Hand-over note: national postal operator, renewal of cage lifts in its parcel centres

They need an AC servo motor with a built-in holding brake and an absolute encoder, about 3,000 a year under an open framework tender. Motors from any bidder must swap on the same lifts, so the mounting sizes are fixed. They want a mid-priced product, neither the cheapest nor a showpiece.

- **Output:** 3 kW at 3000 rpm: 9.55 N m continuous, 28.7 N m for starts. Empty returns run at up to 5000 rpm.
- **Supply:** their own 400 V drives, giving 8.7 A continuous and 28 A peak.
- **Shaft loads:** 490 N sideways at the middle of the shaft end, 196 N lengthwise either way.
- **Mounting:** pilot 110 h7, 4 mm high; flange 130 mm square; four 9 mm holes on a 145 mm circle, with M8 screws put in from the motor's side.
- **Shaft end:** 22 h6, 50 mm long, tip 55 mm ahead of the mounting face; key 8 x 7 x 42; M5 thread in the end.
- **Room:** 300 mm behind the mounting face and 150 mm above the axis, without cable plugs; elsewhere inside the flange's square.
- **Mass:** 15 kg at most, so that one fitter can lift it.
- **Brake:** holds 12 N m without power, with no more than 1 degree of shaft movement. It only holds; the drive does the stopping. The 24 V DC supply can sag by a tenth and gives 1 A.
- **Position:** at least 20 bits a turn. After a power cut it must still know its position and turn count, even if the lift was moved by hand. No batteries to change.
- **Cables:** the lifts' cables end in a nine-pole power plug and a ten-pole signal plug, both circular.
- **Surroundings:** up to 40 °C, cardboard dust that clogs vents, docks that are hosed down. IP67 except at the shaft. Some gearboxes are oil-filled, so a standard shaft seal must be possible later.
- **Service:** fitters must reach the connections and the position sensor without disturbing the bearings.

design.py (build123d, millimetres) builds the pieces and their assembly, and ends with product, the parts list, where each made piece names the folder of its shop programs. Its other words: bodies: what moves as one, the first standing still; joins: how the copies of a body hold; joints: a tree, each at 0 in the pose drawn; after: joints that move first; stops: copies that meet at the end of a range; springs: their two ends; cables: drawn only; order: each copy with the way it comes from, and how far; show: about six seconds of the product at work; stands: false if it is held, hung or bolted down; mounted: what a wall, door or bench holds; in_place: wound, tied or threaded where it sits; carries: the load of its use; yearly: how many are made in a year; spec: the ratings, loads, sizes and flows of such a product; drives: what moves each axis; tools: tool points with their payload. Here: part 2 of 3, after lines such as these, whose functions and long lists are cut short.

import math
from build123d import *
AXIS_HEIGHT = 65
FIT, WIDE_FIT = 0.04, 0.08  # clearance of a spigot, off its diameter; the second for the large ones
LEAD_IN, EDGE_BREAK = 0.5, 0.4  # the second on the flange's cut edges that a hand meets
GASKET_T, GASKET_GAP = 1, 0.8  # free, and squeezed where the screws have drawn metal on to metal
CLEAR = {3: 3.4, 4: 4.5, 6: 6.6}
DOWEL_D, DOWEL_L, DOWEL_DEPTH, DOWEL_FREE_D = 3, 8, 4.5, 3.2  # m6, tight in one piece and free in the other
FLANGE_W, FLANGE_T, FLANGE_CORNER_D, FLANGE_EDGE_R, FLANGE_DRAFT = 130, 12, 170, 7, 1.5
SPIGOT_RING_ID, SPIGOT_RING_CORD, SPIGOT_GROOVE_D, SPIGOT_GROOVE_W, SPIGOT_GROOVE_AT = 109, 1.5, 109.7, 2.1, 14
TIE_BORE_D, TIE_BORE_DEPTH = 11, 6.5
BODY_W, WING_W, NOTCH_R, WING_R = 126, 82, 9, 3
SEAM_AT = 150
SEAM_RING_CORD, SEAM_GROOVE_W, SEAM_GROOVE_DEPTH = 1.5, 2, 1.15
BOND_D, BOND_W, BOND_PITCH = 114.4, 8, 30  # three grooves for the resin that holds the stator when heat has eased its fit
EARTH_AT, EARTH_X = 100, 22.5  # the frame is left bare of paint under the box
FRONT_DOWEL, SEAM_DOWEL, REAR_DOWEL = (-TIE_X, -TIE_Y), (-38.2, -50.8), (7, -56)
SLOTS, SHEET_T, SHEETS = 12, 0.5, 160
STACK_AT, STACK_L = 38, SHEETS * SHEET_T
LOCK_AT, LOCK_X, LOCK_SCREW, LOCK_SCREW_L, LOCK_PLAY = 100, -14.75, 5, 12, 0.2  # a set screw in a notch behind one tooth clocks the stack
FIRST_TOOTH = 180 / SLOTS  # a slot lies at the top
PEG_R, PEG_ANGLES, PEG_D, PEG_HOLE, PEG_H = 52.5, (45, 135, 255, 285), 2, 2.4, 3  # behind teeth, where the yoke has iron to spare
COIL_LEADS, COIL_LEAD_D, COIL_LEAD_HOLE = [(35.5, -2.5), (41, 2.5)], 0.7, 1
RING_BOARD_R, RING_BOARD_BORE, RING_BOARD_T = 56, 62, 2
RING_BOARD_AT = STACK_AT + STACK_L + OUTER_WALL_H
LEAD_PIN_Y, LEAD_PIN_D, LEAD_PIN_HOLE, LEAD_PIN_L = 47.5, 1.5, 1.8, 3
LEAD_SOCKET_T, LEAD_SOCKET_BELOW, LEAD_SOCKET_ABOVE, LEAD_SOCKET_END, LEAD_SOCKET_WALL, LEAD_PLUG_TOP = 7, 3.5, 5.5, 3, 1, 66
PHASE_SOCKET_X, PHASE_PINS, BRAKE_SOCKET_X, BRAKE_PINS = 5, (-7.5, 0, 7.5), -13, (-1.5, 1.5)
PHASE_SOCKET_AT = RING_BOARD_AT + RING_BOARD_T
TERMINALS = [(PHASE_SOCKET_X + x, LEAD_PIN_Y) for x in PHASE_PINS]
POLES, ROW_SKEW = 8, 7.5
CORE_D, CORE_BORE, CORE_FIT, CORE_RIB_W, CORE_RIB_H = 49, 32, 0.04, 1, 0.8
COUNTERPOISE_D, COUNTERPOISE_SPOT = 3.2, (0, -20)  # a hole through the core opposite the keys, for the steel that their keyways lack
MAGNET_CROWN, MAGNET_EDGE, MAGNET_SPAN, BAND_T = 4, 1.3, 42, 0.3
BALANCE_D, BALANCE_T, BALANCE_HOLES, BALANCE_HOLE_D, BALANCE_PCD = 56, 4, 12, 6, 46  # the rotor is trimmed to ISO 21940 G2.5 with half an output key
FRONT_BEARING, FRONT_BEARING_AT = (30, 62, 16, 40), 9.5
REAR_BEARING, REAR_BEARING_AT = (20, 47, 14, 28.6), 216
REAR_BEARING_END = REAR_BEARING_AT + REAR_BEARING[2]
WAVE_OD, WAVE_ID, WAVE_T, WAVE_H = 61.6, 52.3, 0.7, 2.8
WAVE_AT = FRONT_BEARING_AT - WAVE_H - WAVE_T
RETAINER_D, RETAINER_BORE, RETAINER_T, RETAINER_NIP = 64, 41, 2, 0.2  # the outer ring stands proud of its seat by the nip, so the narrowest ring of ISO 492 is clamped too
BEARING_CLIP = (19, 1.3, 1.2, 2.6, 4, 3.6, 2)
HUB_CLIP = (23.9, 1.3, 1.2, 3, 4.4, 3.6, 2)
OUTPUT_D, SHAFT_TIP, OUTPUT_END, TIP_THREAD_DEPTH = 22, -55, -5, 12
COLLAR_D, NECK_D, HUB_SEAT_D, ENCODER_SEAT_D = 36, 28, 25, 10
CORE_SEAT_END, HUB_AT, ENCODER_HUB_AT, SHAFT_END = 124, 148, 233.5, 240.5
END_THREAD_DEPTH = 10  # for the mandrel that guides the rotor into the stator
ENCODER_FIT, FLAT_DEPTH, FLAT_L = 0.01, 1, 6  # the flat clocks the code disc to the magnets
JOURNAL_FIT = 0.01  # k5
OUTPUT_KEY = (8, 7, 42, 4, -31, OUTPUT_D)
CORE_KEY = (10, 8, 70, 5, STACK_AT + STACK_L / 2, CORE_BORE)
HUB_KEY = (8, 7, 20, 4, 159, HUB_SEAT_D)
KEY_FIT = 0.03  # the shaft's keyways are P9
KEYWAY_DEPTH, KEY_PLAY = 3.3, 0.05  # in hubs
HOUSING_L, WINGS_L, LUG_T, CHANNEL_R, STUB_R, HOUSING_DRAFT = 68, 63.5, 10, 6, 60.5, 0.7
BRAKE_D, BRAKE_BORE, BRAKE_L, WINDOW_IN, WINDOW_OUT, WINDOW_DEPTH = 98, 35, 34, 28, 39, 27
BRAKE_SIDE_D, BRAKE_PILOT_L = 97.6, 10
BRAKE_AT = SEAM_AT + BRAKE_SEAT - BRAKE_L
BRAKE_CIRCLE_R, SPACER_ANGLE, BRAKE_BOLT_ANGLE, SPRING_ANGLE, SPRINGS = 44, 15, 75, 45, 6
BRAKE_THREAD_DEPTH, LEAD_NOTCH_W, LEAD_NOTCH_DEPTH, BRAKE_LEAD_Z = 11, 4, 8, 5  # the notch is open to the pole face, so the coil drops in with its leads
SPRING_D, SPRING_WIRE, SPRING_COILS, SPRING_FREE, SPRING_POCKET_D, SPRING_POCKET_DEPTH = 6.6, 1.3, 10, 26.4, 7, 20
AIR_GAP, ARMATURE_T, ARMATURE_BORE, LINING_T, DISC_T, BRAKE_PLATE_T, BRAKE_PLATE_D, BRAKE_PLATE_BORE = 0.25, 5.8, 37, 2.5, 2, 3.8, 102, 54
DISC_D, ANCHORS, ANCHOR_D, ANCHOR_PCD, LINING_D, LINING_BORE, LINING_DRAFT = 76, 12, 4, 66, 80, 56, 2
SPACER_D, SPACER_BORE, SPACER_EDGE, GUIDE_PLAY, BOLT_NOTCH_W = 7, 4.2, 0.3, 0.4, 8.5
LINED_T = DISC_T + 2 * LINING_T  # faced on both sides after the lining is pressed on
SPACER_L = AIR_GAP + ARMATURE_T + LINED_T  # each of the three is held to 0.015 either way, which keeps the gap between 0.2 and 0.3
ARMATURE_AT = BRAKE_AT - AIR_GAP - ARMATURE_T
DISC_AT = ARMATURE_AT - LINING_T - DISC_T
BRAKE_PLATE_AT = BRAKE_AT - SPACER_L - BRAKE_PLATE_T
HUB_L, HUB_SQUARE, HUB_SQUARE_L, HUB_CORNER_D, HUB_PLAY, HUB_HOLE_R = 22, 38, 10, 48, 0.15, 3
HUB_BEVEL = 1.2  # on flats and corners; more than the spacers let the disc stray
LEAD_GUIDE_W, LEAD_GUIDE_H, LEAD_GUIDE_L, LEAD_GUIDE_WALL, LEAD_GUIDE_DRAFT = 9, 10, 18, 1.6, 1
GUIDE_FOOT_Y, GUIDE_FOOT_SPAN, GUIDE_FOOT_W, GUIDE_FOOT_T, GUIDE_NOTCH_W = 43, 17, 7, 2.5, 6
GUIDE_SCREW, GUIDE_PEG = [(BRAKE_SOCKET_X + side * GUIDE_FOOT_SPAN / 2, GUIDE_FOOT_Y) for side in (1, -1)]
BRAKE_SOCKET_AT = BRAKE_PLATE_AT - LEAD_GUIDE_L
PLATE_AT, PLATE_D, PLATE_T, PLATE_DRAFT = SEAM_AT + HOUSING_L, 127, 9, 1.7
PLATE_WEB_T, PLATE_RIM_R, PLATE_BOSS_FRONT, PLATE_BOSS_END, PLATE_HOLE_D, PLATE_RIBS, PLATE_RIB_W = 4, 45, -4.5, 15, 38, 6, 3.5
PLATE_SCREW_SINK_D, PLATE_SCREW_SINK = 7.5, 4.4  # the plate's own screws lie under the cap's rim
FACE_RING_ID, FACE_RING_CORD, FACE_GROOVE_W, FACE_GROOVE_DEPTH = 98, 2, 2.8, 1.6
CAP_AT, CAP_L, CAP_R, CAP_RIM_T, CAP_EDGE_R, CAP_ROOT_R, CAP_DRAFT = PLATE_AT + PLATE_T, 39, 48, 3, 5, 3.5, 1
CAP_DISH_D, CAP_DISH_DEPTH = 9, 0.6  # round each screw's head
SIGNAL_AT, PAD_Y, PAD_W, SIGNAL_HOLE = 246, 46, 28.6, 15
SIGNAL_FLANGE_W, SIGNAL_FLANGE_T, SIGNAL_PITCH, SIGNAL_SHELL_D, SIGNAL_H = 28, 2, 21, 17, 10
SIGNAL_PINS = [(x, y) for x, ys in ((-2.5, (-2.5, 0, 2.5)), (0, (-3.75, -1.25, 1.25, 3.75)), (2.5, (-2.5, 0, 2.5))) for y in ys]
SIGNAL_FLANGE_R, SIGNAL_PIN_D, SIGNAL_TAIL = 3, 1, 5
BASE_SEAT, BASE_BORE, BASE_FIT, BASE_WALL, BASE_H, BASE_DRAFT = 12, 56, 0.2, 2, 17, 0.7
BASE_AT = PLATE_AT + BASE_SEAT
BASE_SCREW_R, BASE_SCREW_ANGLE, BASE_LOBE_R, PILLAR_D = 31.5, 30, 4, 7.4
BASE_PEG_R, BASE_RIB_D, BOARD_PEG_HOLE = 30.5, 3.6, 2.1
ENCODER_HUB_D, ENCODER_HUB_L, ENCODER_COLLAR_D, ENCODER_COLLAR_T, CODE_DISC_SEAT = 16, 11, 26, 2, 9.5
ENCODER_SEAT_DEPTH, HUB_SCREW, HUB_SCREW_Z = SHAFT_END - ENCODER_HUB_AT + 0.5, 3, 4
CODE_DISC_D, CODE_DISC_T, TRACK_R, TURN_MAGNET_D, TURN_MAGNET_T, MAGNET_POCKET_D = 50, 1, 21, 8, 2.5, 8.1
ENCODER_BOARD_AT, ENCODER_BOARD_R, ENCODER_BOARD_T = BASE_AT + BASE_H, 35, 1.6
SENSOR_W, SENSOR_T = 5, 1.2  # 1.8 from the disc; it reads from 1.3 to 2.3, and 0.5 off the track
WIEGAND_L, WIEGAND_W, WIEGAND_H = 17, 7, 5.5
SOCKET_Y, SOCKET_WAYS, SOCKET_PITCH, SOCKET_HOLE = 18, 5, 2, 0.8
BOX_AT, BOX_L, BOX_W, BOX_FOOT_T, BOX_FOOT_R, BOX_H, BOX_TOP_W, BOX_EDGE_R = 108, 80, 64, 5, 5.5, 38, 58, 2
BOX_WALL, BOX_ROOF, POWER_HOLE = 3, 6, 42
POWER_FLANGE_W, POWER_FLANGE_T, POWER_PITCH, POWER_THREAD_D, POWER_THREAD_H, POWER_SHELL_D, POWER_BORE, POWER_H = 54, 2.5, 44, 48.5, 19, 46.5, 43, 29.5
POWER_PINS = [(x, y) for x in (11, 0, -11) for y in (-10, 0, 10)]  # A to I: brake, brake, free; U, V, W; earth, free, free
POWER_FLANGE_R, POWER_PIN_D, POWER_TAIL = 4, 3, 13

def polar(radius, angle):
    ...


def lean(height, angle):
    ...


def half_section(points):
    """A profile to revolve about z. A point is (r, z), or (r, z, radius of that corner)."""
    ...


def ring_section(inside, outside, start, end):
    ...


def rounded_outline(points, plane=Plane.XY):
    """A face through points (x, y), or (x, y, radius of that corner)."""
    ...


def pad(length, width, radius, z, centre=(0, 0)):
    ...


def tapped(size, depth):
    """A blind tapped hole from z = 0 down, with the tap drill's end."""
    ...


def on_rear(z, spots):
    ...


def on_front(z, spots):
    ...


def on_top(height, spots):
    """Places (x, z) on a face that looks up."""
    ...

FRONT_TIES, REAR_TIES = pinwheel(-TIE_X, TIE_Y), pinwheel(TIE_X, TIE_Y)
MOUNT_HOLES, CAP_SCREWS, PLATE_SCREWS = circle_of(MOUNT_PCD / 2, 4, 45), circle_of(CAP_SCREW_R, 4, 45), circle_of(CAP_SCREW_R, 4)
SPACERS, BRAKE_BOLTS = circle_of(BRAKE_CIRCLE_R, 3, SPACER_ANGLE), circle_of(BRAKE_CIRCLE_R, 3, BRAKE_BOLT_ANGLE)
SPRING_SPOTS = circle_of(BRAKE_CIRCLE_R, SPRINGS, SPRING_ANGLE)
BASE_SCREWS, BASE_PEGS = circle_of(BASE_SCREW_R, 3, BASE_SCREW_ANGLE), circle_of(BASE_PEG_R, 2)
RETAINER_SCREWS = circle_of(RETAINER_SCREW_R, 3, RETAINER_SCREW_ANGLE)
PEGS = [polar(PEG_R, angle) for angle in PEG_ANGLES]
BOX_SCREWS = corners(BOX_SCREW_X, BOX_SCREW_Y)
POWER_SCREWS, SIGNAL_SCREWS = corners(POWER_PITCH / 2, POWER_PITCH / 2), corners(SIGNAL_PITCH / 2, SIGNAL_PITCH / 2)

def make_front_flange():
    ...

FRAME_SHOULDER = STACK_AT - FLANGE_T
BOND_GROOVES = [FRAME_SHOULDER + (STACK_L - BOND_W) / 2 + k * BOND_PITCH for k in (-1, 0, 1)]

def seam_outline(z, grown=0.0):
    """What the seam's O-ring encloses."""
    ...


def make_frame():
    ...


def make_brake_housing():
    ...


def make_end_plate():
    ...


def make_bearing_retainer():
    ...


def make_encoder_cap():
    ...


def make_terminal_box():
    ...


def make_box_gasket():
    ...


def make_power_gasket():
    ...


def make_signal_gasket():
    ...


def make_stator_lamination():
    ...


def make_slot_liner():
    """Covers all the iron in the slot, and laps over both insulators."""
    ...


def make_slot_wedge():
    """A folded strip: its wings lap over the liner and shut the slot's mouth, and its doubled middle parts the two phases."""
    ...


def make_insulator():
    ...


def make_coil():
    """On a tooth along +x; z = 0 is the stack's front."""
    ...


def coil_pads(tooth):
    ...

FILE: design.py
def make_connection_board():
    with BuildPart() as board:
        with BuildSketch():
            Circle(RING_BOARD_R)
            Circle(RING_BOARD_BORE / 2, mode=Mode.SUBTRACT)
            with Locations(*[spot for tooth in range(SLOTS) for spot in coil_pads(tooth)]):
                Circle(COIL_LEAD_HOLE / 2, mode=Mode.SUBTRACT)
            with Locations(*TERMINALS):
                Circle(LEAD_PIN_HOLE / 2, mode=Mode.SUBTRACT)
            with Locations(*PEGS):
                Circle(PEG_HOLE / 2, mode=Mode.SUBTRACT)
        extrude(amount=RING_BOARD_T)
    return board.part


def plug_nose(pins, grown=0.0):
    """The section of a lead's plug at the level of the pins, looking up; one corner is cut off as its key."""
    x, z = pins[-1] + LEAD_SOCKET_END - LEAD_SOCKET_WALL + grown, LEAD_SOCKET_T / 2 - LEAD_SOCKET_WALL + grown
    return rounded_outline([(-x, -z), (x - 1.5, -z), (x, 1.5 - z), (x, z), (-x, z)], Plane(on_top(-LEAD_PIN_D, [(0, LEAD_SOCKET_T / 2)])[0]))


def make_lead_socket(pins):
    """It lies on z = 0 with its pins down, and takes its plug from +y."""
    with BuildPart() as socket:
        with Locations((0, -LEAD_SOCKET_BELOW, 0)):
            Box(2 * (pins[-1] + LEAD_SOCKET_END), LEAD_SOCKET_BELOW + LEAD_SOCKET_ABOVE, LEAD_SOCKET_T, align=(Align.CENTER, Align.MIN, Align.MIN))
        extrude(plug_nose(pins), LEAD_PIN_D + LEAD_SOCKET_ABOVE, dir=(0, 1, 0), mode=Mode.SUBTRACT)
        with Locations(*[(x, 0) for x in pins]):
            Cylinder(LEAD_PIN_D / 2, LEAD_PIN_L, align=(Align.CENTER, Align.CENTER, Align.MAX))
    return socket.part


def make_lead_plug(pins):
    """Its grip stands above the frame."""
    with BuildPart() as plug:
        extrude(plug_nose(pins, FIT / 2), LEAD_PIN_D + LEAD_PLUG_TOP - LEAD_PIN_Y, dir=(0, 1, 0))
        chamfer(plug.faces().sort_by(Axis.Y)[0].edges(), LEAD_IN)
    return plug.part


# Rotor


def shaft_steps():
    """Diameter, start and end of each step, from the output end."""
    collar, core = FRONT_BEARING_AT + FRONT_BEARING[2], STACK_AT - BALANCE_T
    diameters = [OUTPUT_D, FRONT_BEARING[0] + JOURNAL_FIT, COLLAR_D, CORE_BORE + CORE_FIT, NECK_D, HUB_SEAT_D - FIT / 2, REAR_BEARING[0] + JOURNAL_FIT, ENCODER_SEAT_D - ENCODER_FIT]
    stations = [SHAFT_TIP, OUTPUT_END, collar, core, CORE_SEAT_END, HUB_AT, REAR_BEARING_AT, ENCODER_HUB_AT, SHAFT_END]
    return list(zip(diameters, stations, stations[1:]))


SHAFT_GROOVES = [(BEARING_CLIP[0], REAR_BEARING_END, REAR_BEARING_END + BEARING_CLIP[1]), (HUB_CLIP[0], HUB_AT + HUB_L, HUB_AT + HUB_L + HUB_CLIP[1])]
FLAT_Y = ENCODER_SEAT_D / 2 - FLAT_DEPTH


def make_shaft():
    steps, outline = shaft_steps(), []
    for k, (d, start, end) in enumerate(steps):
        rises, falls = k == 0 or steps[k - 1][0] < d, k == len(steps) - 1 or steps[k + 1][0] < d
        outline += [(d / 2 - LEAD_IN, start), (d / 2, start + LEAD_IN)] if rises else [(d / 2, start)]
        outline += [(d / 2, end - LEAD_IN), (d / 2 - LEAD_IN, end)] if falls else [(d / 2, end)]
    with BuildPart() as shaft:
        revolve(half_section([(0, SHAFT_TIP), *outline, (0, SHAFT_END)]), Axis.Z)
        for d, start, end in SHAFT_GROOVES:
            revolve(ring_section(d, COLLAR_D, start, end), Axis.Z, mode=Mode.SUBTRACT)
        for width, _, length, depth, middle, seat in (OUTPUT_KEY, CORE_KEY, HUB_KEY):
            with BuildSketch(*on_top(seat / 2 - depth, [(0, middle)])):
                SlotOverall(length, width - KEY_FIT, rotation=90)
            extrude(amount=depth + 1, mode=Mode.SUBTRACT)
        with Locations((0, FLAT_Y, SHAFT_END)):
            Box(ENCODER_SEAT_D, FLAT_DEPTH, FLAT_L, align=(Align.CENTER, Align.MIN, Align.MAX), mode=Mode.SUBTRACT)
        with Locations(*on_front(SHAFT_TIP, [(0, 0)])):
            add(tapped(5, TIP_THREAD_DEPTH), mode=Mode.SUBTRACT)
        with Locations(*on_rear(SHAFT_END, [(0, 0)])):
            add(tapped(4, END_THREAD_DEPTH), mode=Mode.SUBTRACT)
    return shaft.part


def make_key(width, height, length, *_):
    with BuildPart() as key:
        with BuildSketch():
            SlotOverall(length, width)
        extrude(amount=height)
        chamfer(key.faces().sort_by(Axis.Z)[0].edges() + key.faces().sort_by(Axis.Z)[-1].edges(), 0.3)
    return key.part


def make_rotor_lamination():
    """The keyway is at +y, half the rows' skew off a pole: a stack that is turned over leans the other way."""
    with BuildPart() as sheet:
        with BuildSketch():
            Circle(CORE_D / 2)
            with PolarLocations(CORE_D / 2, POLES, 180 / POLES + ROW_SKEW / 2):
                RectangleRounded(2 * CORE_RIB_H, CORE_RIB_W, 0.3)
            Circle(CORE_BORE / 2, mode=Mode.SUBTRACT)
            with Locations((0, CORE_BORE / 2)):
                RectangleRounded(CORE_KEY[0] + KEY_PLAY, 2 * KEYWAY_DEPTH, 0.3, mode=Mode.SUBTRACT)
            with Locations(COUNTERPOISE_SPOT):
                Circle(COUNTERPOISE_D / 2, mode=Mode.SUBTRACT)
        extrude(amount=SHEET_T)
    return sheet.part


def make_magnet():
    r, half = CORE_D / 2, MAGNET_SPAN / 2
    with BuildPart() as magnet:
        with BuildSketch():
            with BuildLine():
                ThreePointArc(polar(r, -half), (r, 0), polar(r, half))
                Line(polar(r, half), polar(r + MAGNET_EDGE, half))
                ThreePointArc(polar(r + MAGNET_EDGE, half), (r + MAGNET_CROWN, 0), polar(r + MAGNET_EDGE, -half))
                Line(polar(r + MAGNET_EDGE, -half), polar(r, -half))
            make_face()
        extrude(amount=STACK_L / 2)
    return magnet.part


def make_ring(inside, outside, length):
    with BuildPart() as ring:
        revolve(ring_section(inside, outside, 0, length), Axis.Z)
    return ring.part


def make_code_disc():
    with BuildPart() as disc:
        revolve(chamfered_ring(ENCODER_HUB_D, CODE_DISC_D, CODE_DISC_T, 0.25), Axis.Z)
    return disc.part


def make_rotor_band():
    inside = CORE_D + 2 * MAGNET_CROWN
    return make_ring(inside, inside + 2 * BAND_T, STACK_L)


def chamfered_ring(inside, outside, length, edge=LEAD_IN):
    a, b = inside / 2, outside / 2
    return half_section([(a + edge, 0), (b - edge, 0), (b, edge), (b, length - edge), (b - edge, length), (a + edge, length), (a, length - edge), (a, edge)])


def make_balance_ring():
    with BuildPart() as ring:
        revolve(chamfered_ring(CORE_BORE, BALANCE_D, BALANCE_T), Axis.Z)
        with PolarLocations(BALANCE_PCD / 2, BALANCE_HOLES):
            Hole(BALANCE_HOLE_D / 2)  # for balancing putty
    return ring.part


def ball_race(bore, outside, width, play=0.0):
    with BuildPart() as race:
        with Locations((0, 0, width / 2)):
            Torus((bore + outside) / 4, 0.15 * (outside - bore) + play)
    return race.part


def make_inner_ring(bore, outside, width, split_d):
    with BuildPart() as ring:
        revolve(half_section([(bore / 2, 0, 1), (split_d / 2, 0), (split_d / 2, width), (bore / 2, width, 1)]), Axis.Z)
        add(ball_race(bore, outside, width, FIT), mode=Mode.SUBTRACT)
    return ring.part


def make_outer_ring(bore, outside, width, split_d):
    """With its balls and seals."""
    lip, land = split_d / 2 + 0.1, outside / 2 - (outside - bore) / 8
    with BuildPart() as ring:
        revolve(half_section([(lip, 0.3), (land, 0.3), (land, 0), (outside / 2, 0, 1), (outside / 2, width, 1), (land, width), (land, width - 0.3), (lip, width - 0.3)]), Axis.Z)
        add(ball_race(bore, outside, width))
    return ring.part


def make_wave_washer():
    wave = (WAVE_H - WAVE_T) / 2
    rims = [Edge.make_spline([(*polar(d / 2, a), wave + wave * math.cos(math.radians(3 * a))) for a in range(0, 360, 10)], periodic=True) for d in (WAVE_ID, WAVE_OD)]
    with BuildPart() as washer:
        extrude(Face.make_surface_from_curves(*rims), amount=WAVE_T, dir=(0, 0, 1))
    return washer.part


def make_shaft_circlip(groove, _, thickness, width, lug, gap, hole):
    inner, across = groove / 2, gap / 2 + hole
    with BuildPart() as ring:
        with BuildSketch():
            with Locations((0, 0.2 * width)):
                Circle(inner + 0.8 * width)
            with Locations((-across, -0.6 * inner), (across, -0.6 * inner)):
                Rectangle(2 * hole, inner + lug, align=(Align.CENTER, Align.MAX))
            Circle(inner + lug, mode=Mode.INTERSECT)
            Circle(inner, mode=Mode.SUBTRACT)
            Rectangle(gap, inner + 2 * lug, align=(Align.CENTER, Align.MAX), mode=Mode.SUBTRACT)
            down = math.sqrt((inner + lug - hole) ** 2 - across**2)
            with Locations((-across, -down), (across, -down)):
                Circle(hole / 2, mode=Mode.SUBTRACT)
        extrude(amount=thickness)
    return ring.part


# Brake


def make_brake_body():
    with BuildPart() as body:
        bore, side, pilot, step = BRAKE_BORE / 2, BRAKE_SIDE_D / 2, (BRAKE_D - WIDE_FIT) / 2, BRAKE_L - BRAKE_PILOT_L
        revolve(half_section([
            (bore + LEAD_IN, 0), (side - LEAD_IN, 0), (side, LEAD_IN), (side, step), (pilot, step + 1), (pilot, BRAKE_L - LEAD_IN), (pilot - LEAD_IN, BRAKE_L),
            (bore + LEAD_IN, BRAKE_L), (bore, BRAKE_L - LEAD_IN), (bore, LEAD_IN)]), Axis.Z)
        revolve(ring_section(2 * WINDOW_IN, 2 * WINDOW_OUT, 0, WINDOW_DEPTH), Axis.Z, mode=Mode.SUBTRACT)
        with Locations(*on_front(0, SPRING_SPOTS)):
            Hole(SPRING_POCKET_D / 2, SPRING_POCKET_DEPTH)
        with Locations(*on_front(0, SPACERS)):
            add(tapped(4, BRAKE_THREAD_DEPTH), mode=Mode.SUBTRACT)
        with Locations(*BRAKE_BOLTS):
            Hole(CLEAR[4] / 2)
        with Locations((0, WINDOW_OUT - 1, 0)):
            Box(LEAD_NOTCH_W, BRAKE_D / 2, LEAD_NOTCH_DEPTH, align=(Align.CENTER, Align.MIN, Align.MIN), mode=Mode.SUBTRACT)
    return body.part


def make_brake_coil():
    return make_ring(2 * WINDOW_IN + 0.2, 2 * WINDOW_OUT - 0.2, WINDOW_DEPTH - 1)


ARMATURE_NOTCHES = [(SPACER_ANGLE, SPACER_D + GUIDE_PLAY), (BRAKE_BOLT_ANGLE, BOLT_NOTCH_W)]


def make_armature():
    with BuildPart() as armature:
        with BuildSketch():
            Circle(BRAKE_D / 2)
            Circle(ARMATURE_BORE / 2, mode=Mode.SUBTRACT)
            for angle, width in ARMATURE_NOTCHES:
                with PolarLocations(BRAKE_CIRCLE_R + 5, 3, angle):
                    SlotCenterToCenter(10, width, mode=Mode.SUBTRACT)
        extrude(amount=ARMATURE_T)
    return armature.part


def brake_plate_blank():
    with BuildPart() as plate:
        with BuildSketch():
            Circle(BRAKE_PLATE_D / 2)
            Circle(BRAKE_PLATE_BORE / 2, mode=Mode.SUBTRACT)
            with PolarLocations(BRAKE_CIRCLE_R + 5, 3, BRAKE_BOLT_ANGLE):
                SlotCenterToCenter(10, BOLT_NOTCH_W, mode=Mode.SUBTRACT)
            with Locations(*SPACERS):
                Circle(CLEAR[4] / 2, mode=Mode.SUBTRACT)
            with Locations((BRAKE_SOCKET_X, LEAD_PIN_Y + 5)):
                SlotCenterToCenter(10, GUIDE_NOTCH_W, rotation=90, mode=Mode.SUBTRACT)
        extrude(amount=BRAKE_PLATE_T)
    return plate.part


def make_brake_plate():
    with BuildPart() as plate:
        add(brake_plate_blank())
        with Locations(GUIDE_SCREW):
            Hole(3 / 2)
        with Locations(GUIDE_PEG):
            Hole(PEG_HOLE / 2)
    return plate.part


def lead_guide_room():
    with BuildPart() as room:
        extrude(pad(LEAD_GUIDE_W - 2 * LEAD_GUIDE_WALL, LEAD_GUIDE_H - 2 * LEAD_GUIDE_WALL, 1, 0, (BRAKE_SOCKET_X, LEAD_PIN_Y)), LEAD_GUIDE_WALL - LEAD_GUIDE_L, taper=LEAD_GUIDE_DRAFT)
        with BuildSketch(Plane.XY.offset(LEAD_GUIDE_WALL - LEAD_GUIDE_L)):
            with Locations((BRAKE_SOCKET_X, LEAD_PIN_Y)):
                SlotCenterToCenter(BRAKE_PINS[1] - BRAKE_PINS[0], LEAD_PIN_HOLE)
        extrude(amount=-LEAD_GUIDE_WALL)
    return room.part


def make_lead_guide():
    """A duct that takes the brake's leads across the seam, and holds their socket under the frame's slot; z = 0 is the brake plate's front."""
    with BuildPart() as guide:
        with BuildSketch():
            with Locations((BRAKE_SOCKET_X, GUIDE_FOOT_Y)):
                SlotCenterToCenter(GUIDE_FOOT_SPAN, GUIDE_FOOT_W)
        extrude(amount=-GUIDE_FOOT_T, taper=LEAD_GUIDE_DRAFT)
        extrude(pad(LEAD_GUIDE_W, LEAD_GUIDE_H, 2, 0, (BRAKE_SOCKET_X, LEAD_PIN_Y)), -LEAD_GUIDE_L, taper=LEAD_GUIDE_DRAFT)
        add(lead_guide_room(), mode=Mode.SUBTRACT)
        with Locations(GUIDE_SCREW):
            Hole(CLEAR[3] / 2)
        with Locations(GUIDE_PEG):
            Cone(PEG_D / 2, PEG_D / 2 - 0.06, PEG_H, align=(Align.CENTER, Align.CENTER, Align.MIN))
    return guide.part


def make_brake_disc(square=HUB_SQUARE + HUB_PLAY):
    with BuildPart() as disc:
        with BuildSketch():
            Circle(DISC_D / 2)
            RectangleRounded(square, square, HUB_HOLE_R, mode=Mode.SUBTRACT)
            with PolarLocations(ANCHOR_PCD / 2, ANCHORS):
                Circle(ANCHOR_D / 2, mode=Mode.SUBTRACT)
        extrude(amount=DISC_T)
    return disc.part


def make_brake_lining(stock=0.0):
    """Hot-pressed round the disc's rim and through its holes; z = 0 is the disc's front."""
    inside, outside, half = LINING_BORE / 2, LINING_D / 2, LINED_T / 2 + stock
    middle, slope = DISC_T / 2, lean(half, LINING_DRAFT)
    with BuildPart() as lining:
        revolve(half_section([
            (inside, middle), (inside + slope, middle - half), (outside - slope, middle - half),
            (outside, middle), (outside - slope, middle + half), (inside + slope, middle + half)]), Axis.Z)
        add(make_brake_disc(), mode=Mode.SUBTRACT)
    return lining.part


def make_brake_spacer():
    with BuildPart() as spacer:
        revolve(ring_section(SPACER_BORE, SPACER_D, 0, SPACER_L), Axis.Z)
        chamfer(spacer.edges().filter_by(GeomType.CIRCLE).group_by(SortBy.RADIUS)[-1], SPACER_EDGE)
    return spacer.part


def make_brake_spring():
    return make_ring(SPRING_D - 2 * SPRING_WIRE, SPRING_D, SPRING_POCKET_DEPTH + AIR_GAP)


def make_brake_hub():
    bore, collar, corner, step = HUB_SEAT_D / 2, HUB_SQUARE / 2 - 0.5, HUB_CORNER_D / 2, HUB_L - HUB_SQUARE_L
    with BuildPart() as hub:
        revolve(half_section([
            (bore + LEAD_IN, 0), (collar - LEAD_IN, 0), (collar, LEAD_IN), (collar, step), (corner, step), (corner, HUB_L - HUB_BEVEL), (corner - HUB_BEVEL, HUB_L),
            (bore + LEAD_IN, HUB_L), (bore, HUB_L - LEAD_IN), (bore, LEAD_IN)]), Axis.Z)
        with BuildPart(mode=Mode.INTERSECT) as square:
            Box(HUB_SQUARE, HUB_SQUARE, 2 * HUB_L, rotation=(0, 0, 45))
            chamfer(square.faces().sort_by(Axis.Z)[-1].edges(), HUB_BEVEL)
        Box(bore + KEYWAY_DEPTH, HUB_KEY[0], HUB_L, align=(Align.MIN, Align.CENTER, Align.MIN), mode=Mode.SUBTRACT)
    return hub.part


# Encoder

SOCKET_PINS = [((k - (SOCKET_WAYS - 1) / 2) * SOCKET_PITCH, SOCKET_Y) for k in range(SOCKET_WAYS)]
SOCKET_SPAN, SOCKET_H, SOCKET_FLOOR, PLUG_GRIP = (SOCKET_WAYS - 1) * SOCKET_PITCH, 5.6, 1.5, 1.6


def make_encoder_base():
    """Its plastic keeps the end plate's heat from the board."""
    bore, pilot = BASE_BORE / 2, PLATE_BOSS_END - BASE_SEAT
    with BuildPart() as base:
        with BuildSketch() as plan:
            Circle(bore + BASE_WALL)
            with Locations(*BASE_SCREWS):
                Circle(PILLAR_D / 2)
            with Locations(*BASE_PEGS):
                Circle(BASE_RIB_D / 2)
            fillet([v for v in plan.vertices() if math.hypot(v.X, v.Y) < bore + BASE_WALL + 0.01], 1)
        extrude(amount=BASE_H, taper=BASE_DRAFT)
        revolve(half_section([(0, 0), (bore + LEAD_IN, 0), (bore, LEAD_IN), (bore, pilot), (bore - lean(BASE_H - pilot, BASE_DRAFT), BASE_H), (0, BASE_H)]), Axis.Z, mode=Mode.SUBTRACT)
        with Locations(*BASE_SCREWS):
            Cone(CLEAR[3] / 2 + lean(BASE_H, BASE_DRAFT), CLEAR[3] / 2, BASE_H, align=(Align.CENTER, Align.CENTER, Align.MIN), mode=Mode.SUBTRACT)
        with Locations(*on_rear(BASE_H, BASE_PEGS)):
            Cone(PEG_D / 2, PEG_D / 2 - 0.06, PEG_H, align=(Align.CENTER, Align.CENTER, Align.MIN))
        with Locations(*on_front(0, BASE_PEGS[1:])):
            Cone(DOWEL_D / 2, DOWEL_D / 2 - 0.06, PEG_H, align=(Align.CENTER, Align.CENTER, Align.MIN))
    return base.part


def make_encoder_hub():
    bore, r, collar, under = ENCODER_SEAT_D / 2, (ENCODER_HUB_D - FIT) / 2, ENCODER_COLLAR_D / 2, CODE_DISC_SEAT - ENCODER_COLLAR_T
    pocket, floor = MAGNET_POCKET_D / 2, ENCODER_HUB_L - TURN_MAGNET_T
    with BuildPart() as hub:
        revolve(half_section([
            (bore + LEAD_IN, 0), (r, 0), (r, under), (collar, under), (collar, CODE_DISC_SEAT), (r, CODE_DISC_SEAT), (r, ENCODER_HUB_L - LEAD_IN), (r - LEAD_IN, ENCODER_HUB_L),
            (pocket, ENCODER_HUB_L), (pocket, floor), (0, floor), (0, ENCODER_SEAT_DEPTH), (bore, ENCODER_SEAT_DEPTH), (bore, LEAD_IN)]), Axis.Z)
        with Locations(*on_top(r, [(0, HUB_SCREW_Z)])):
            Hole(HUB_SCREW / 2, r)
    return hub.part


def make_optical_sensor():
    """Lights the disc's tracks, and reads what they reflect."""
    with BuildPart() as sensor:
        Box(SENSOR_W, SENSOR_W, SENSOR_T, align=(Align.CENTER, Align.CENTER, Align.MAX))
        with Locations((0, 0, -SENSOR_T)):
            Box(SENSOR_W - 1.5, SENSOR_W - 1.5, 0.2, mode=Mode.SUBTRACT)  # the window
    return sensor.part


def make_wiegand_sensor():
    """A coil round a Wiegand wire, between two ferrite beads on a carrier."""
    with BuildPart() as sensor:
        Box(WIEGAND_L, WIEGAND_W, 1, align=(Align.CENTER, Align.CENTER, Align.MIN))
        with GridLocations(WIEGAND_L - 3, 0, 2, 1):
            Box(3, WIEGAND_W - 2, WIEGAND_H, align=(Align.CENTER, Align.CENTER, Align.MIN))
        with Locations((0, 0, WIEGAND_H / 2)):
            Cylinder(WIEGAND_H / 2 - 0.5, WIEGAND_L - 3, rotation=(0, 90, 0))
    return sensor.part


def make_encoder_board():
    with BuildPart() as board:
        with BuildSketch():
            Circle(ENCODER_BOARD_R)
            with Locations(*BASE_SCREWS):
                Circle(CLEAR[3] / 2, mode=Mode.SUBTRACT)
            with Locations(*BASE_PEGS):
                Circle(BOARD_PEG_HOLE / 2, mode=Mode.SUBTRACT)
            with Locations(*SOCKET_PINS):
                Circle(SOCKET_HOLE / 2, mode=Mode.SUBTRACT)
        extrude(amount=ENCODER_BOARD_T)
    return board.part


def harness_nose(grown=0.0):
    """Two corners are cut off as its key."""
    x, y = SOCKET_SPAN / 2 + 1.75 + grown, 1.5 + grown
    return rounded_outline([(x, y), (-x, y), (-x, -y / 2), (y / 2 - x, -y), (x - y / 2, -y), (x, -y / 2)], Plane.XY.offset(SOCKET_FLOOR))


def make_harness_socket():
    """Harwin Datamate L-Tek."""
    with BuildPart() as socket:
        Box(SOCKET_SPAN + 6.1, 4, SOCKET_H, align=(Align.CENTER, Align.CENTER, Align.MIN))
        extrude(harness_nose(), SOCKET_H, mode=Mode.SUBTRACT)
        with Locations(*[(x, 0) for x, _ in SOCKET_PINS]):
            Cylinder(0.25, 3, align=(Align.CENTER, Align.CENTER, Align.MAX))
    return socket.part


def make_harness_plug():
    with BuildPart() as plug:
        extrude(harness_nose(FIT / 2), SOCKET_H - SOCKET_FLOOR)
        with Locations((0, 0, SOCKET_H)):
            Box(SOCKET_SPAN + 4.3, 4, PLUG_GRIP, align=(Align.CENTER, Align.CENTER, Align.MIN))
    return plug.part


# Receptacles: z = 0 is the underside of the flange

POWER_INSERT_D, POWER_INSERT_TOP, POWER_INSERT_END = 37, 13, -8
SIGNAL_INSERT_D, SIGNAL_INSERT_TOP, SIGNAL_INSERT_END = 12, 3, -3


def collared(d, start, end, tip=()):
    """Half of an insert or a contact, with the collar that keeps it in place."""
    r, collar = d / 2, d / 2 + 0.3 + d / 50
    return half_section([(0, start), (r, start), (r, 0.5), (collar, 0.5), (collar, 2), (r, 2), (r, end, *tip), (0, end)])


def make_power_shell():
    thread, shell = POWER_THREAD_D / 2, POWER_SHELL_D / 2
    crests = [p for k in range(6) for p in ((thread, 8 + 1.6 * k), (thread - 0.9, 8.7 + 1.6 * k), (thread, 9.4 + 1.6 * k))]  # the coupling thread, drawn as rings
    with BuildPart() as body:
        extrude(pad(POWER_FLANGE_W, POWER_FLANGE_W, POWER_FLANGE_R, 0), POWER_FLANGE_T)
        revolve(half_section([
            (0, POWER_INSERT_END), (POWER_HOLE / 2 - 0.8, POWER_INSERT_END), (POWER_HOLE / 2 - 0.3, POWER_INSERT_END + 0.5), (POWER_HOLE / 2 - 0.3, 1),
            (thread + 2, 1), (thread + 2, POWER_FLANGE_T), (thread, POWER_FLANGE_T, 1.5), *crests, (thread, POWER_THREAD_H),
            (shell, POWER_THREAD_H + 1), (shell, POWER_H, 0.8), (0, POWER_H)]), Axis.Z)
        revolve(collared(POWER_INSERT_D, POWER_INSERT_END, POWER_INSERT_TOP), Axis.Z, mode=Mode.SUBTRACT)
        revolve(ring_section(0, POWER_BORE, POWER_INSERT_TOP, POWER_H), Axis.Z, mode=Mode.SUBTRACT)
        with Locations((-POWER_BORE / 2, 0, POWER_INSERT_TOP)):
            Box(3, 3, POWER_H - POWER_INSERT_TOP - 2, align=(Align.CENTER, Align.CENTER, Align.MIN))  # the key
        for start in (25, 145, 265):  # bayonet grooves
            path = [(start + 14 * k, POWER_H - 5 + 0.2 * k * k) for k in range(7)]
            loft([pad(2.4, 3.6, 0.5, 0, (shell, 0)).moved(Rot(0, 0, a) * Pos(0, 0, z) * Rot(90, 0, 0)) for a, z in path], mode=Mode.SUBTRACT)
            with Locations((*polar(shell + 0.8, start - 12), POWER_H - 3.5)):
                Sphere(2.2, mode=Mode.SUBTRACT)  # the detent that the plug's ring clicks into
        with Locations(*POWER_SCREWS):
            Hole(CLEAR[4] / 2, POWER_FLANGE_T)
    return body.part


def make_insert(d, start, end, pins, pin_d):
    with BuildPart() as insert:
        revolve(collared(d, start, end), Axis.Z)
        with Locations(*pins):
            add(make_contact(pin_d, -start, end + pin_d), mode=Mode.SUBTRACT)
    return insert.part


def make_contact(d, tail, tip):
    with BuildPart() as pin:
        revolve(collared(d, -tail, tip, [0.45 * d]), Axis.Z)
    return pin.part


def make_signal_shell():
    shell, tail = SIGNAL_SHELL_D / 2, SIGNAL_HOLE / 2
    with BuildPart() as body:
        extrude(pad(SIGNAL_FLANGE_W, SIGNAL_FLANGE_W, SIGNAL_FLANGE_R, 0), SIGNAL_FLANGE_T)
        revolve(half_section([(0, SIGNAL_INSERT_END), (tail - 0.7, SIGNAL_INSERT_END), (tail - 0.2, SIGNAL_INSERT_END + 0.5), (tail - 0.2, 1), (shell, 1), (shell, SIGNAL_H, 0.6), (0, SIGNAL_H)]), Axis.Z)
        revolve(collared(SIGNAL_INSERT_D, SIGNAL_INSERT_END, SIGNAL_INSERT_TOP), Axis.Z, mode=Mode.SUBTRACT)
        revolve(ring_section(0, SIGNAL_SHELL_D - 3, SIGNAL_INSERT_TOP, SIGNAL_H), Axis.Z, mode=Mode.SUBTRACT)
        with Locations((0, 0, SIGNAL_H)):
            with PolarLocations(shell, 2):
                Box(1.4, 3, 10, mode=Mode.SUBTRACT)  # ways for the plug's latches
        with Locations((1.5 - shell, 0, SIGNAL_INSERT_TOP)):
            Box(1, 1.6, SIGNAL_H - SIGNAL_INSERT_TOP - 1, align=(Align.CENTER, Align.CENTER, Align.MIN))  # the key
        with Locations(*SIGNAL_SCREWS):
            Hole(CLEAR[3] / 2, SIGNAL_FLANGE_T)
    return body.part


# Standard parts

EARTH_TAG_T, EARTH_BARREL_D, EARTH_TAG_L = 0.8, 4, 12
LOCK_WASHER_D, LOCK_WASHER_T = 7, 1.2


def make_earth_tag():
    with BuildPart() as tag:
        with BuildSketch():
            Circle(4.25)
            Rectangle(7.6, 3.4, align=(Align.MIN, Align.CENTER))
            Circle(2.15, mode=Mode.SUBTRACT)
        extrude(amount=EARTH_TAG_T)
        with BuildSketch(Plane.YZ.offset(7)):
            with Locations((0, EARTH_BARREL_D / 2)):
                Circle(EARTH_BARREL_D / 2)
                Circle(EARTH_BARREL_D / 2 - EARTH_TAG_T, mode=Mode.SUBTRACT)
        extrude(amount=EARTH_TAG_L - 7)
    return tag.part


def make_lock_washer():
    """DIN 7980, pressed flat."""
    with BuildPart() as washer:
        revolve(ring_section(LOCK_WASHER_D - 2 * LOCK_WASHER_T, LOCK_WASHER_D, 0, LOCK_WASHER_T), Axis.Z)
        with Locations(Location((LOCK_WASHER_D / 2, 0, LOCK_WASHER_T / 2), (30, 0, 0))):
            Box(LOCK_WASHER_D / 2, 0.25, 4 * LOCK_WASHER_T, mode=Mode.SUBTRACT)
    return washer.part


def shank(size, length):
    tip = 0.12 * size
    return [(0, -length), (size / 2 - tip, -length), (size / 2, tip - length), (size / 2, 0)]


def make_cap_screw(size, length):
    """ISO 4762."""
    head, key = {4: (7, 3), 6: (10, 5)}[size]
    with BuildPart() as screw:
        revolve(half_section([*shank(size, length), (head / 2, 0), (head / 2, 0.9 * size), (0.45 * head, size), (0, size)]), Axis.Z)
        with BuildSketch(Plane.XY.offset(size)):
            RegularPolygon(key / 2, 6, major_radius=False)
        extrude(amount=-0.55 * size, mode=Mode.SUBTRACT)
    return screw.part


def make_pan_screw(size, length):
    """ISO 7045."""
    head, high = {3: (5.6, 2.4), 4: (8, 3.1)}[size]
    with BuildPart() as screw:
        revolve(half_section([*shank(size, length), (head / 2, 0), (head / 2, high, 0.55 * high), (0, high)]), Axis.Z)
        with BuildSketch(Plane.XY.offset(high)):
            Rectangle(size, 0.22 * size)
            Rectangle(0.22 * size, size)
        extrude(amount=-0.55 * high, mode=Mode.SUBTRACT)
    return screw.part


def make_washer_screw(size, length):
    """With a captive spring washer, which stands on z = 0."""
    with BuildPart() as screw:
        revolve(ring_section(0, LOCK_WASHER_D, 0, LOCK_WASHER_T), Axis.Z)
        with Locations((0, 0, LOCK_WASHER_T)):
            add(make_pan_screw(size, length))
    return screw.part

def make_set_screw(size, length):
    """ISO 4026."""
    with BuildPart() as screw:
        revolve(half_section([*shank(size, length), (0, 0)]), Axis.Z)
        with BuildSketch():
            RegularPolygon(size / 4, 6, major_radius=False)
        extrude(amount=-0.6 * size, mode=Mode.SUBTRACT)
    return screw.part


def make_dowel():
    r = DOWEL_D / 2
    with BuildPart() as dowel:
        revolve(half_section([(0, 0), (r - 0.3, 0), (r, 0.3), (r, DOWEL_L - 0.3), (r - 0.3, DOWEL_L), (0, DOWEL_L)]), Axis.Z)
    return dowel.part


def make_o_ring(bore, cord):
    # O-rings and gaskets are drawn free, and overlap what squeezes them
    with BuildPart() as ring:
        Torus((bore + cord) / 2, cord / 2)
    return ring.part


def make_seam_ring():
    """As it lies in its groove."""
    path = seam_outline(0).face().outer_wire()
    with BuildPart() as ring:
        with BuildSketch(path ^ 0):
            Circle(SEAM_RING_CORD / 2)
        sweep(path=path)
    return ring.part


MOTOR = Plane((0, 0, AXIS_HEIGHT), x_dir=(0, 1, 0), z_dir=(1, 0, 0)).location
TOP = AXIS_HEIGHT + BODY_W / 2
BOX_Z = TOP + GASKET_GAP
POWER_Z = BOX_Z + BOX_H
SIGNAL_Z = AXIS_HEIGHT + PAD_Y
GASKET_BACK = (GASKET_GAP + GASKET_T) / 2
SOCKET_AT = ENCODER_BOARD_AT + ENCODER_BOARD_T
STACK_END = STACK_AT + STACK_L
ROW = SHEETS // 2
PHASE_SOCKET_SPOT, BRAKE_SOCKET_SPOT = (PHASE_SOCKET_X, LEAD_PIN_Y), (BRAKE_SOCKET_X, LEAD_PIN_Y)
MAGNET_PLACES = [(STACK_AT + row * STACK_L / 2, 360 * k / POLES + (0.5 - row) * ROW_SKEW) for row in (0, 1) for k in range(POLES)]


def at(station, spot=(0, 0), turn=0):
    """On the motor's axis, or beside it, facing the rear."""
    return MOTOR * Pos(*spot, station) * Rot(0, 0, turn)


def facing_front(station, spot=(0, 0)):
    return at(station, spot) * Rot(0, 180, 0)


def in_keyway(width, height, length, depth, middle, seat):
    return MOTOR * on_top(seat / 2 - depth, [(0, middle)])[0] * Rot(0, 0, 90)


if __name__ == "__main__":
    stator_sheet, rotor_sheet, liner, coil, magnet = make_stator_lamination(), make_rotor_lamination(), make_slot_liner(), make_coil(), make_magnet()
    insulator, wedge, balance_ring, dowel = make_insulator(), make_slot_wedge(), make_balance_ring(), make_dowel()
    wave_washer, spacer, spring, face_ring = make_wave_washer(), make_brake_spacer(), make_brake_spring(), make_o_ring(FACE_RING_ID, FACE_RING_CORD)
    power_pin, signal_pin = make_contact(POWER_PIN_D, POWER_TAIL, POWER_H - 5.5), make_contact(SIGNAL_PIN_D, SIGNAL_TAIL, SIGNAL_H - 2)
    flange_screw, housing_screw, cap_screw = make_cap_screw(6, 20), make_cap_screw(6, 25), make_cap_screw(4, 20)
    plate_screw, brake_bolt, short_screw = make_cap_screw(4, 25), make_cap_screw(4, 40), make_cap_screw(4, 12)
    power_screw, base_screw, retainer_screw, small_screw = make_washer_screw(4, 10), make_pan_screw(3, 25), make_pan_screw(3, 8), make_pan_screw(3, 6)
    assembly = Compound(children=[
        at(0) * make_front_flange(),  # Front flange-1
        at(FLANGE_T) * make_frame(),  # Frame-1
        at(SEAM_AT) * make_brake_housing(),  # Brake housing-1
        at(PLATE_AT) * make_end_plate(),  # End plate-1
        at(CAP_AT) * make_encoder_cap(),  # Encoder cap-1
        Pos(BOX_AT, 0, BOX_Z) * make_terminal_box(),  # Terminal box-1
        Pos(BOX_AT, 0, BOX_Z - GASKET_BACK) * make_box_gasket(),  # Box gasket-1
        Pos(BOX_AT, 0, POWER_Z - GASKET_BACK) * make_power_gasket(),  # Power gasket-1
        Pos(SIGNAL_AT, 0, SIGNAL_Z - GASKET_BACK) * make_signal_gasket(),  # Signal gasket-1
        at(SPIGOT_GROOVE_AT + SPIGOT_GROOVE_W / 2) * make_o_ring(SPIGOT_RING_ID, SPIGOT_RING_CORD),  # Spigot O-ring-1
        at(SEAM_AT - SEAM_GROOVE_DEPTH / 2) * make_seam_ring(),  # Seam O-ring-1
        at(PLATE_AT + FACE_GROOVE_DEPTH / 2) * face_ring,  # Face O-ring-1
        at(CAP_AT - FACE_GROOVE_DEPTH / 2) * face_ring,  # Face O-ring-2
        at(FLANGE_T - DOWEL_L / 2, FRONT_DOWEL) * dowel,  # Dowel-1
        at(SEAM_AT - DOWEL_L / 2, SEAM_DOWEL) * dowel,  # Dowel-2
        at(PLATE_AT - DOWEL_L / 2, REAR_DOWEL) * dowel,  # Dowel-3
        *[facing_front(TIE_BORE_DEPTH, spot) * flange_screw for spot in FRONT_TIES],  # Flange screw
        *[at(SEAM_AT + LUG_T, spot) * housing_screw for spot in REAR_TIES],  # Housing screw
        *[at(CAP_AT - PLATE_SCREW_SINK, spot) * short_screw for spot in PLATE_SCREWS],  # End plate screw
        *[at(CAP_AT + CAP_RIM_T - CAP_DISH_DEPTH, spot) * cap_screw for spot in CAP_SCREWS],  # Cap screw
        *[Pos(BOX_AT + x, y, BOX_Z + BOX_FOOT_T) * short_screw for x, y in BOX_SCREWS],  # Box screw
        *[at(STACK_AT + k * SHEET_T) * stator_sheet for k in range(SHEETS)],  # Stator lamination
        *[at(STACK_AT, turn=360 * k / SLOTS) * liner for k in range(SLOTS)],  # Slot liner
        facing_front(STACK_AT) * insulator,  # Insulator-1
        at(STACK_END) * insulator,  # Insulator-2
        *[at(STACK_AT, turn=FIRST_TOOTH + 360 * k / SLOTS) * coil for k in range(SLOTS)],  # Coil
        *[at(STACK_AT, turn=360 * k / SLOTS) * wedge for k in range(SLOTS)],  # Slot wedge
        at(RING_BOARD_AT) * make_connection_board(),  # Connection board-1
        at(PHASE_SOCKET_AT, PHASE_SOCKET_SPOT) * make_lead_socket(PHASE_PINS),  # Phase socket-1
        at(PHASE_SOCKET_AT, PHASE_SOCKET_SPOT) * make_lead_plug(PHASE_PINS),  # Phase plug-1
        at(0) * make_shaft(),  # Shaft-1
        in_keyway(*OUTPUT_KEY) * make_key(*OUTPUT_KEY),  # Output key-1
        in_keyway(*CORE_KEY) * make_key(*CORE_KEY),  # Core key-1
        in_keyway(*HUB_KEY) * make_key(*HUB_KEY),  # Hub key-1
        *[at(STACK_AT + k * SHEET_T) * rotor_sheet for k in range(ROW)],  # Rotor lamination
        *[facing_front(STACK_AT + (k + 1) * SHEET_T) * rotor_sheet for k in range(ROW, SHEETS)],  # Rotor lamination
        *[at(station, turn=turn) * magnet for station, turn in MAGNET_PLACES],  # Magnet
        at(STACK_AT) * make_rotor_band(),  # Rotor band-1
        at(STACK_AT - BALANCE_T) * balance_ring,  # Balance ring-1
        at(STACK_END) * balance_ring,  # Balance ring-2
        at(FRONT_BEARING_AT) * make_inner_ring(*FRONT_BEARING),  # Front bearing inner-1
        at(FRONT_BEARING_AT) * make_outer_ring(*FRONT_BEARING),  # Front bearing outer-1
        *[at(WAVE_AT + k * WAVE_T) * wave_washer for k in (0, 1)],  # Wave washer
        at(REAR_BEARING_AT) * make_inner_ring(*REAR_BEARING),  # Rear bearing inner-1
        at(REAR_BEARING_AT) * make_outer_ring(*REAR_BEARING),  # Rear bearing outer-1
        at(REAR_BEARING_END) * make_shaft_circlip(*BEARING_CLIP),  # Bearing circlip-1
        at(REAR_BEARING_AT - RETAINER_T) * make_bearing_retainer(),  # Bearing retainer-1
        *[facing_front(REAR_BEARING_AT - RETAINER_T, spot) * retainer_screw for spot in RETAINER_SCREWS],  # Retainer screw
        at(HUB_AT, turn=90) * make_brake_hub(),  # Brake hub-1
        at(HUB_AT + HUB_L) * make_shaft_circlip(*HUB_CLIP),  # Hub circlip-1
        at(BRAKE_AT) * make_brake_body(),  # Brake body-1
        at(BRAKE_AT + 1) * make_brake_coil(),  # Brake coil-1
        *[at(BRAKE_AT - AIR_GAP, spot) * spring for spot in SPRING_SPOTS],  # Brake spring
        *[at(BRAKE_AT - SPACER_L, spot) * spacer for spot in SPACERS],  # Brake spacer
        at(ARMATURE_AT) * make_armature(),  # Armature-1
        at(DISC_AT, turn=45) * make_brake_disc(),  # Brake disc-1
        at(DISC_AT, turn=45) * make_brake_lining(),  # Brake lining-1
        at(BRAKE_PLATE_AT) * make_brake_plate(),  # Brake plate-1
        *[facing_front(BRAKE_PLATE_AT, spot) * plate_screw for spot in SPACERS],  # Brake plate screw
        *[facing_front(BRAKE_AT, spot) * brake_bolt for spot in BRAKE_BOLTS],  # Brake bolt
        at(BRAKE_PLATE_AT) * make_lead_guide(),  # Lead guide-1
        facing_front(BRAKE_PLATE_AT - GUIDE_FOOT_T, GUIDE_SCREW) * small_screw,  # Guide screw-1
        facing_front(BRAKE_SOCKET_AT, BRAKE_SOCKET_SPOT) * make_lead_socket(BRAKE_PINS),  # Brake socket-1
        facing_front(BRAKE_SOCKET_AT, BRAKE_SOCKET_SPOT) * make_lead_plug(BRAKE_PINS),  # Brake plug-1
        at(ENCODER_HUB_AT) * make_encoder_hub(),  # Encoder hub-1
        at(ENCODER_HUB_AT + CODE_DISC_SEAT) * make_code_disc(),  # Code disc-1
        at(ENCODER_HUB_AT + ENCODER_HUB_L - TURN_MAGNET_T) * make_ring(0, TURN_MAGNET_D, TURN_MAGNET_T),  # Turn magnet-1
        at(ENCODER_HUB_AT + HUB_SCREW_Z, (0, FLAT_Y + 4)) * Rot(-90, 0, 0) * make_set_screw(HUB_SCREW, 4),  # Hub screw-1
        at(BASE_AT) * make_encoder_base(),  # Encoder base-1
        at(ENCODER_BOARD_AT) * make_encoder_board(),  # Encoder board-1
        at(ENCODER_BOARD_AT, (-TRACK_R, 0)) * make_optical_sensor(),  # Optical sensor-1
        at(SOCKET_AT) * make_wiegand_sensor(),  # Wiegand sensor-1
        at(SOCKET_AT, (0, SOCKET_Y)) * make_harness_socket(),  # Harness socket-1
        at(SOCKET_AT, (0, SOCKET_Y)) * make_harness_plug(),  # Harness plug-1
        *[at(SOCKET_AT, spot) * base_screw for spot in BASE_SCREWS],  # Base screw
        Pos(BOX_AT, 0, POWER_Z) * make_power_shell(),  # Power receptacle-1
        Pos(BOX_AT, 0, POWER_Z) * make_insert(POWER_INSERT_D, POWER_INSERT_END, POWER_INSERT_TOP, POWER_PINS, POWER_PIN_D),  # Power insert-1
        *[Pos(BOX_AT + x, y, POWER_Z) * power_pin for x, y in POWER_PINS],  # Power contact
        *[Pos(BOX_AT + x, y, POWER_Z + POWER_FLANGE_T) * power_screw for x, y in POWER_SCREWS],  # Power screw
        Pos(SIGNAL_AT, 0, SIGNAL_Z) * make_signal_shell(),  # Signal receptacle-1
        Pos(SIGNAL_AT, 0, SIGNAL_Z) * make_insert(SIGNAL_INSERT_D, SIGNAL_INSERT_END, SIGNAL_INSERT_TOP, SIGNAL_PINS, SIGNAL_PIN_D),  # Signal insert-1
        *[Pos(SIGNAL_AT + x, y, SIGNAL_Z) * signal_pin for x, y in SIGNAL_PINS],  # Signal contact
        *[Pos(SIGNAL_AT + x, y, SIGNAL_Z + SIGNAL_FLANGE_T) * small_screw for x, y in SIGNAL_SCREWS],  # Signal screw
        Pos(EARTH_AT, EARTH_X, TOP) * Rot(0, 0, -90) * make_earth_tag(),  # Earth tag-1
        Pos(EARTH_AT, EARTH_X, TOP + EARTH_TAG_T) * make_lock_washer(),  # Earth washer-1
        Pos(EARTH_AT, EARTH_X, TOP + EARTH_TAG_T + LOCK_WASHER_T) * make_pan_screw(4, 8),  # Earth screw-1
        Pos(LOCK_AT, LOCK_X, TOP) * make_set_screw(LOCK_SCREW, LOCK_SCREW_L),  # Stator screw-1
    ])


def copies(name, count):
    return [f"{name}-{k + 1}" for k in range(count)]


def made(folder, material, finish):
    return {"folder": folder, "material": material, "finish": finish}


def bought(name, material, finish, grams, **more):
    return {"bought": name, "material": material, "finish": finish, "grams": grams, **more}


def world(station, spot=(0, 0)):
    return [station, spot[0], AXIS_HEIGHT + spot[1]]


def put(names, way, travel):
    return {"put": [names] if isinstance(names, str) else names, "from": way, "travel": travel}


def lead(d, finish, *path):
    return {"d": d, "finish": finish, "through": [["housing", list(point), list(way)] for point, way in path]}


FRONT, REAR, UP = [-1, 0, 0], [1, 0, 0], [0, 0, 1]
PAINT, SCREW_BLACK = "#3f3d3b paint", "blackened steel"
STATOR_SHEETS, ROTOR_SHEETS, COILS, MAGNETS = copies("Stator lamination", SHEETS), copies("Rotor lamination", SHEETS), copies("Coil", SLOTS), copies("Magnet", 2 * POLES)
POWER_NAME = "circular power receptacle, 9 pins, 500 V 23 A, IP67, bayonet and thread"
SIGNAL_NAME = "circular signal receptacle, 10 pins, 3 A, IP67"
POWER_CUP_Z, SIGNAL_CUP_Z = POWER_Z - POWER_TAIL, SIGNAL_Z - SIGNAL_TAIL
BRAKE_LEAD_AT, BRAKE_LEAD_Y, PLUG_END = BRAKE_AT + BRAKE_LEAD_Z, 52, SOCKET_AT + SOCKET_H + PLUG_GRIP
PHASE_PLUG_AT, BRAKE_PLUG_AT = PHASE_SOCKET_AT + LEAD_SOCKET_T / 2, BRAKE_SOCKET_AT - LEAD_SOCKET_T / 2
BONDED_SHEETS = [sheet for k, sheet in enumerate(STATOR_SHEETS) if any(0 <= FRAME_SHOULDER + k * SHEET_T - start < BOND_W for start in BOND_GROOVES)]
LINERS, WEDGES = copies("Slot liner", SLOTS), copies("Slot wedge", SLOTS)

product = {
    "name": "AC servo motor 3 kW with brake and absolute encoder",
    "yearly": 3000,
    "pieces": {
        "Front flange": made("front_flange", "aluminium A356", PAINT),
        "Frame": made("frame", "aluminium 6063-T6", PAINT),
        "Brake housing": made("brake_housing", "aluminium A380", PAINT),
        "End plate": made("end_plate", "aluminium A380", PAINT),
        "Encoder cap": made("encoder_cap", "aluminium A380", PAINT),
        "Terminal box": made("terminal_box", "aluminium A380", PAINT),
        "Box gasket": made("box_gasket", "rubber NBR", "black rubber"),
        "Power gasket": made("power_gasket", "rubber NBR", "black rubber"),
        "Signal gasket": made("signal_gasket", "rubber NBR", "black rubber"),
        "Stator lamination": made("stator_lamination", "electrical steel M400-50A", "steel"),
        "Insulator": made("insulator", "PPS-GF40", "#e8dfc4 plastic"),
        "Connection board": made("connection_board", "FR4", "green"),
        "Shaft": made("shaft", "steel C45", "bright steel"),
        "Rotor lamination": made("rotor_lamination", "electrical steel M400-50A", "steel"),
        "Balance ring": made("balance_ring", "aluminium 6061-T6", "aluminium"),
        "Brake hub": made("brake_hub", "steel C45", "blackened steel"),
        "Brake body": made("brake_body", "mild steel S235", "zinc steel"),
        "Brake spring": made("brake_spring", "spring steel", "bright steel"),
        "Brake spacer": made("brake_spacer", "stainless steel 303", "stainless steel"),
        "Armature": made("armature", "mild steel S235", "blackened steel"),
        "Brake disc": made("brake_disc", "stainless steel 304", "stainless steel"),
        "Brake lining": made("brake_lining", "bakelite", "#5a4632 plastic"),
        "Brake plate": made("brake_plate", "steel C45", "blackened steel"),
        "Lead guide": made("lead_guide", "PBT-GF30 V0", "#e8dfc4 plastic"),
        "Bearing retainer": made("bearing_retainer", "mild steel S235", "zinc steel"),
        "Encoder base": made("encoder_base", "PPS-GF40", "black plastic"),
        "Encoder hub": made("encoder_hub", "stainless steel 303", "stainless steel"),
        "Encoder board": made("encoder_board", "FR4", "green"),
        # the wire of coils and brake coil and the band's cord are bought, and wound here; each winding is drawn as one body
        "Coil": bought("enamelled copper wire 0.6 mm, class F, 148 turns, 1.9 ohm", "copper", "copper", 83),
        "Slot liner": bought("aramid slot paper 0.25 mm, class H", "aramid paper", "#efe6c8 plastic", 1.2),
        "Slot wedge": bought("aramid slot paper 0.25 mm, class H, folded", "aramid paper", "#efe6c8 plastic", 1.1),
        "Phase socket": bought("keyed right-angle socket, 3 ways at 7.5 mm, 630 V 20 A, 150 C", "PPS-GF40", "black plastic", 2),
        "Phase plug": bought("keyed plug with crimp contacts, 3 ways at 7.5 mm, 630 V 20 A, 150 C", "PPS-GF40", "black plastic", 3.5),
        "Brake socket": bought("keyed right-angle socket, 2 ways at 3 mm, 250 V 5 A, 150 C", "PPS-GF40", "black plastic", 0.8),
        "Brake plug": bought("keyed plug with crimp contacts, 2 ways at 3 mm, 250 V 5 A, 150 C", "PPS-GF40", "black plastic", 1.2),
        "Magnet": bought("neodymium arc magnet N45UH, 18.5 x 4 x 40", "neodymium", "nickel", 18),
        "Rotor band": bought("aramid cord 0.3 mm, wound wet in epoxy", "aramid cord", "#c9b35a plastic", 6),
        "Brake coil": bought("enamelled copper wire 0.4 mm in epoxy, 1260 turns, 24 V 0.66 A", "copper", "copper", 320),
        "Front bearing inner": bought("ball bearing 6206-2RS C3, 30 x 62 x 16", "bearing steel", "bright steel", 65),
        "Front bearing outer": bought("ball bearing 6206-2RS C3, 30 x 62 x 16", "bearing steel", "bright steel", 135),
        "Rear bearing inner": bought("ball bearing 6204-2RS C3, 20 x 47 x 14", "bearing steel", "bright steel", 36),
        "Rear bearing outer": bought("ball bearing 6204-2RS C3, 20 x 47 x 14", "bearing steel", "bright steel", 70),
        "Wave washer": bought("wave spring washer for bearing 6206, 61.6 x 52.3 x 0.7, 5.5 high when free, 120 N at 2.8", "spring steel", "bright steel", 4.6, flexible=True),
        "Bearing circlip": bought("shaft circlip DIN 471 20 x 1.2, groove 19 x 1.3", "spring steel", "blackened spring steel", 1.3, flexible=True),
        "Hub circlip": bought("shaft circlip DIN 471 25 x 1.2, groove 23.9 x 1.3", "spring steel", "blackened spring steel", 1.9, flexible=True),
        "Output key": bought("parallel key DIN6885 A 8 x 7 x 42, steel C45", "steel C45", "bright steel", 17.7),
        "Core key": bought("parallel key DIN6885 A 10 x 8 x 70, steel C45", "steel C45", "bright steel", 42.5),
        "Hub key": bought("parallel key DIN6885 A 8 x 7 x 20, steel C45", "steel C45", "bright steel", 8),
        "Code disc": bought("glass code disc 50 x 16 x 1, absolute tracks in reflecting chrome", "glass", "clear", 4.4),
        "Turn magnet": bought("disc magnet N35SH 8 x 2.5, magnetised across", "neodymium", "nickel", 0.95),
        "Optical sensor": bought("reflective encoder chip with blue emitter and photodiode array, 23 bit, 5 V, 125 C", "plastic", "black plastic", 0.1),
        "Wiegand sensor": bought("Wiegand wire sensor, 15 mm wire, 190 nJ a pulse at any speed, 125 C", "plastic", "black plastic", 0.9),
        "Harness socket": bought("board socket Harwin Datamate L-Tek, 5 ways, 3 A, 125 C", "PPS-GF40", "black plastic", 0.5),
        "Harness plug": bought("keyed plug Harwin Datamate L-Tek, 5 ways, 3 A, 125 C", "PPS-GF40", "black plastic", 0.6),
        "Power receptacle": bought(POWER_NAME, "aluminium", "#4c4b48 paint", 56),
        "Power insert": bought(POWER_NAME, "PBT-GF30 V0", "black plastic", 35),
        "Power contact": bought(POWER_NAME, "brass, silver plated", "silver", 2.3),
        "Signal receptacle": bought(SIGNAL_NAME, "zinc", "#55534e paint", 15),
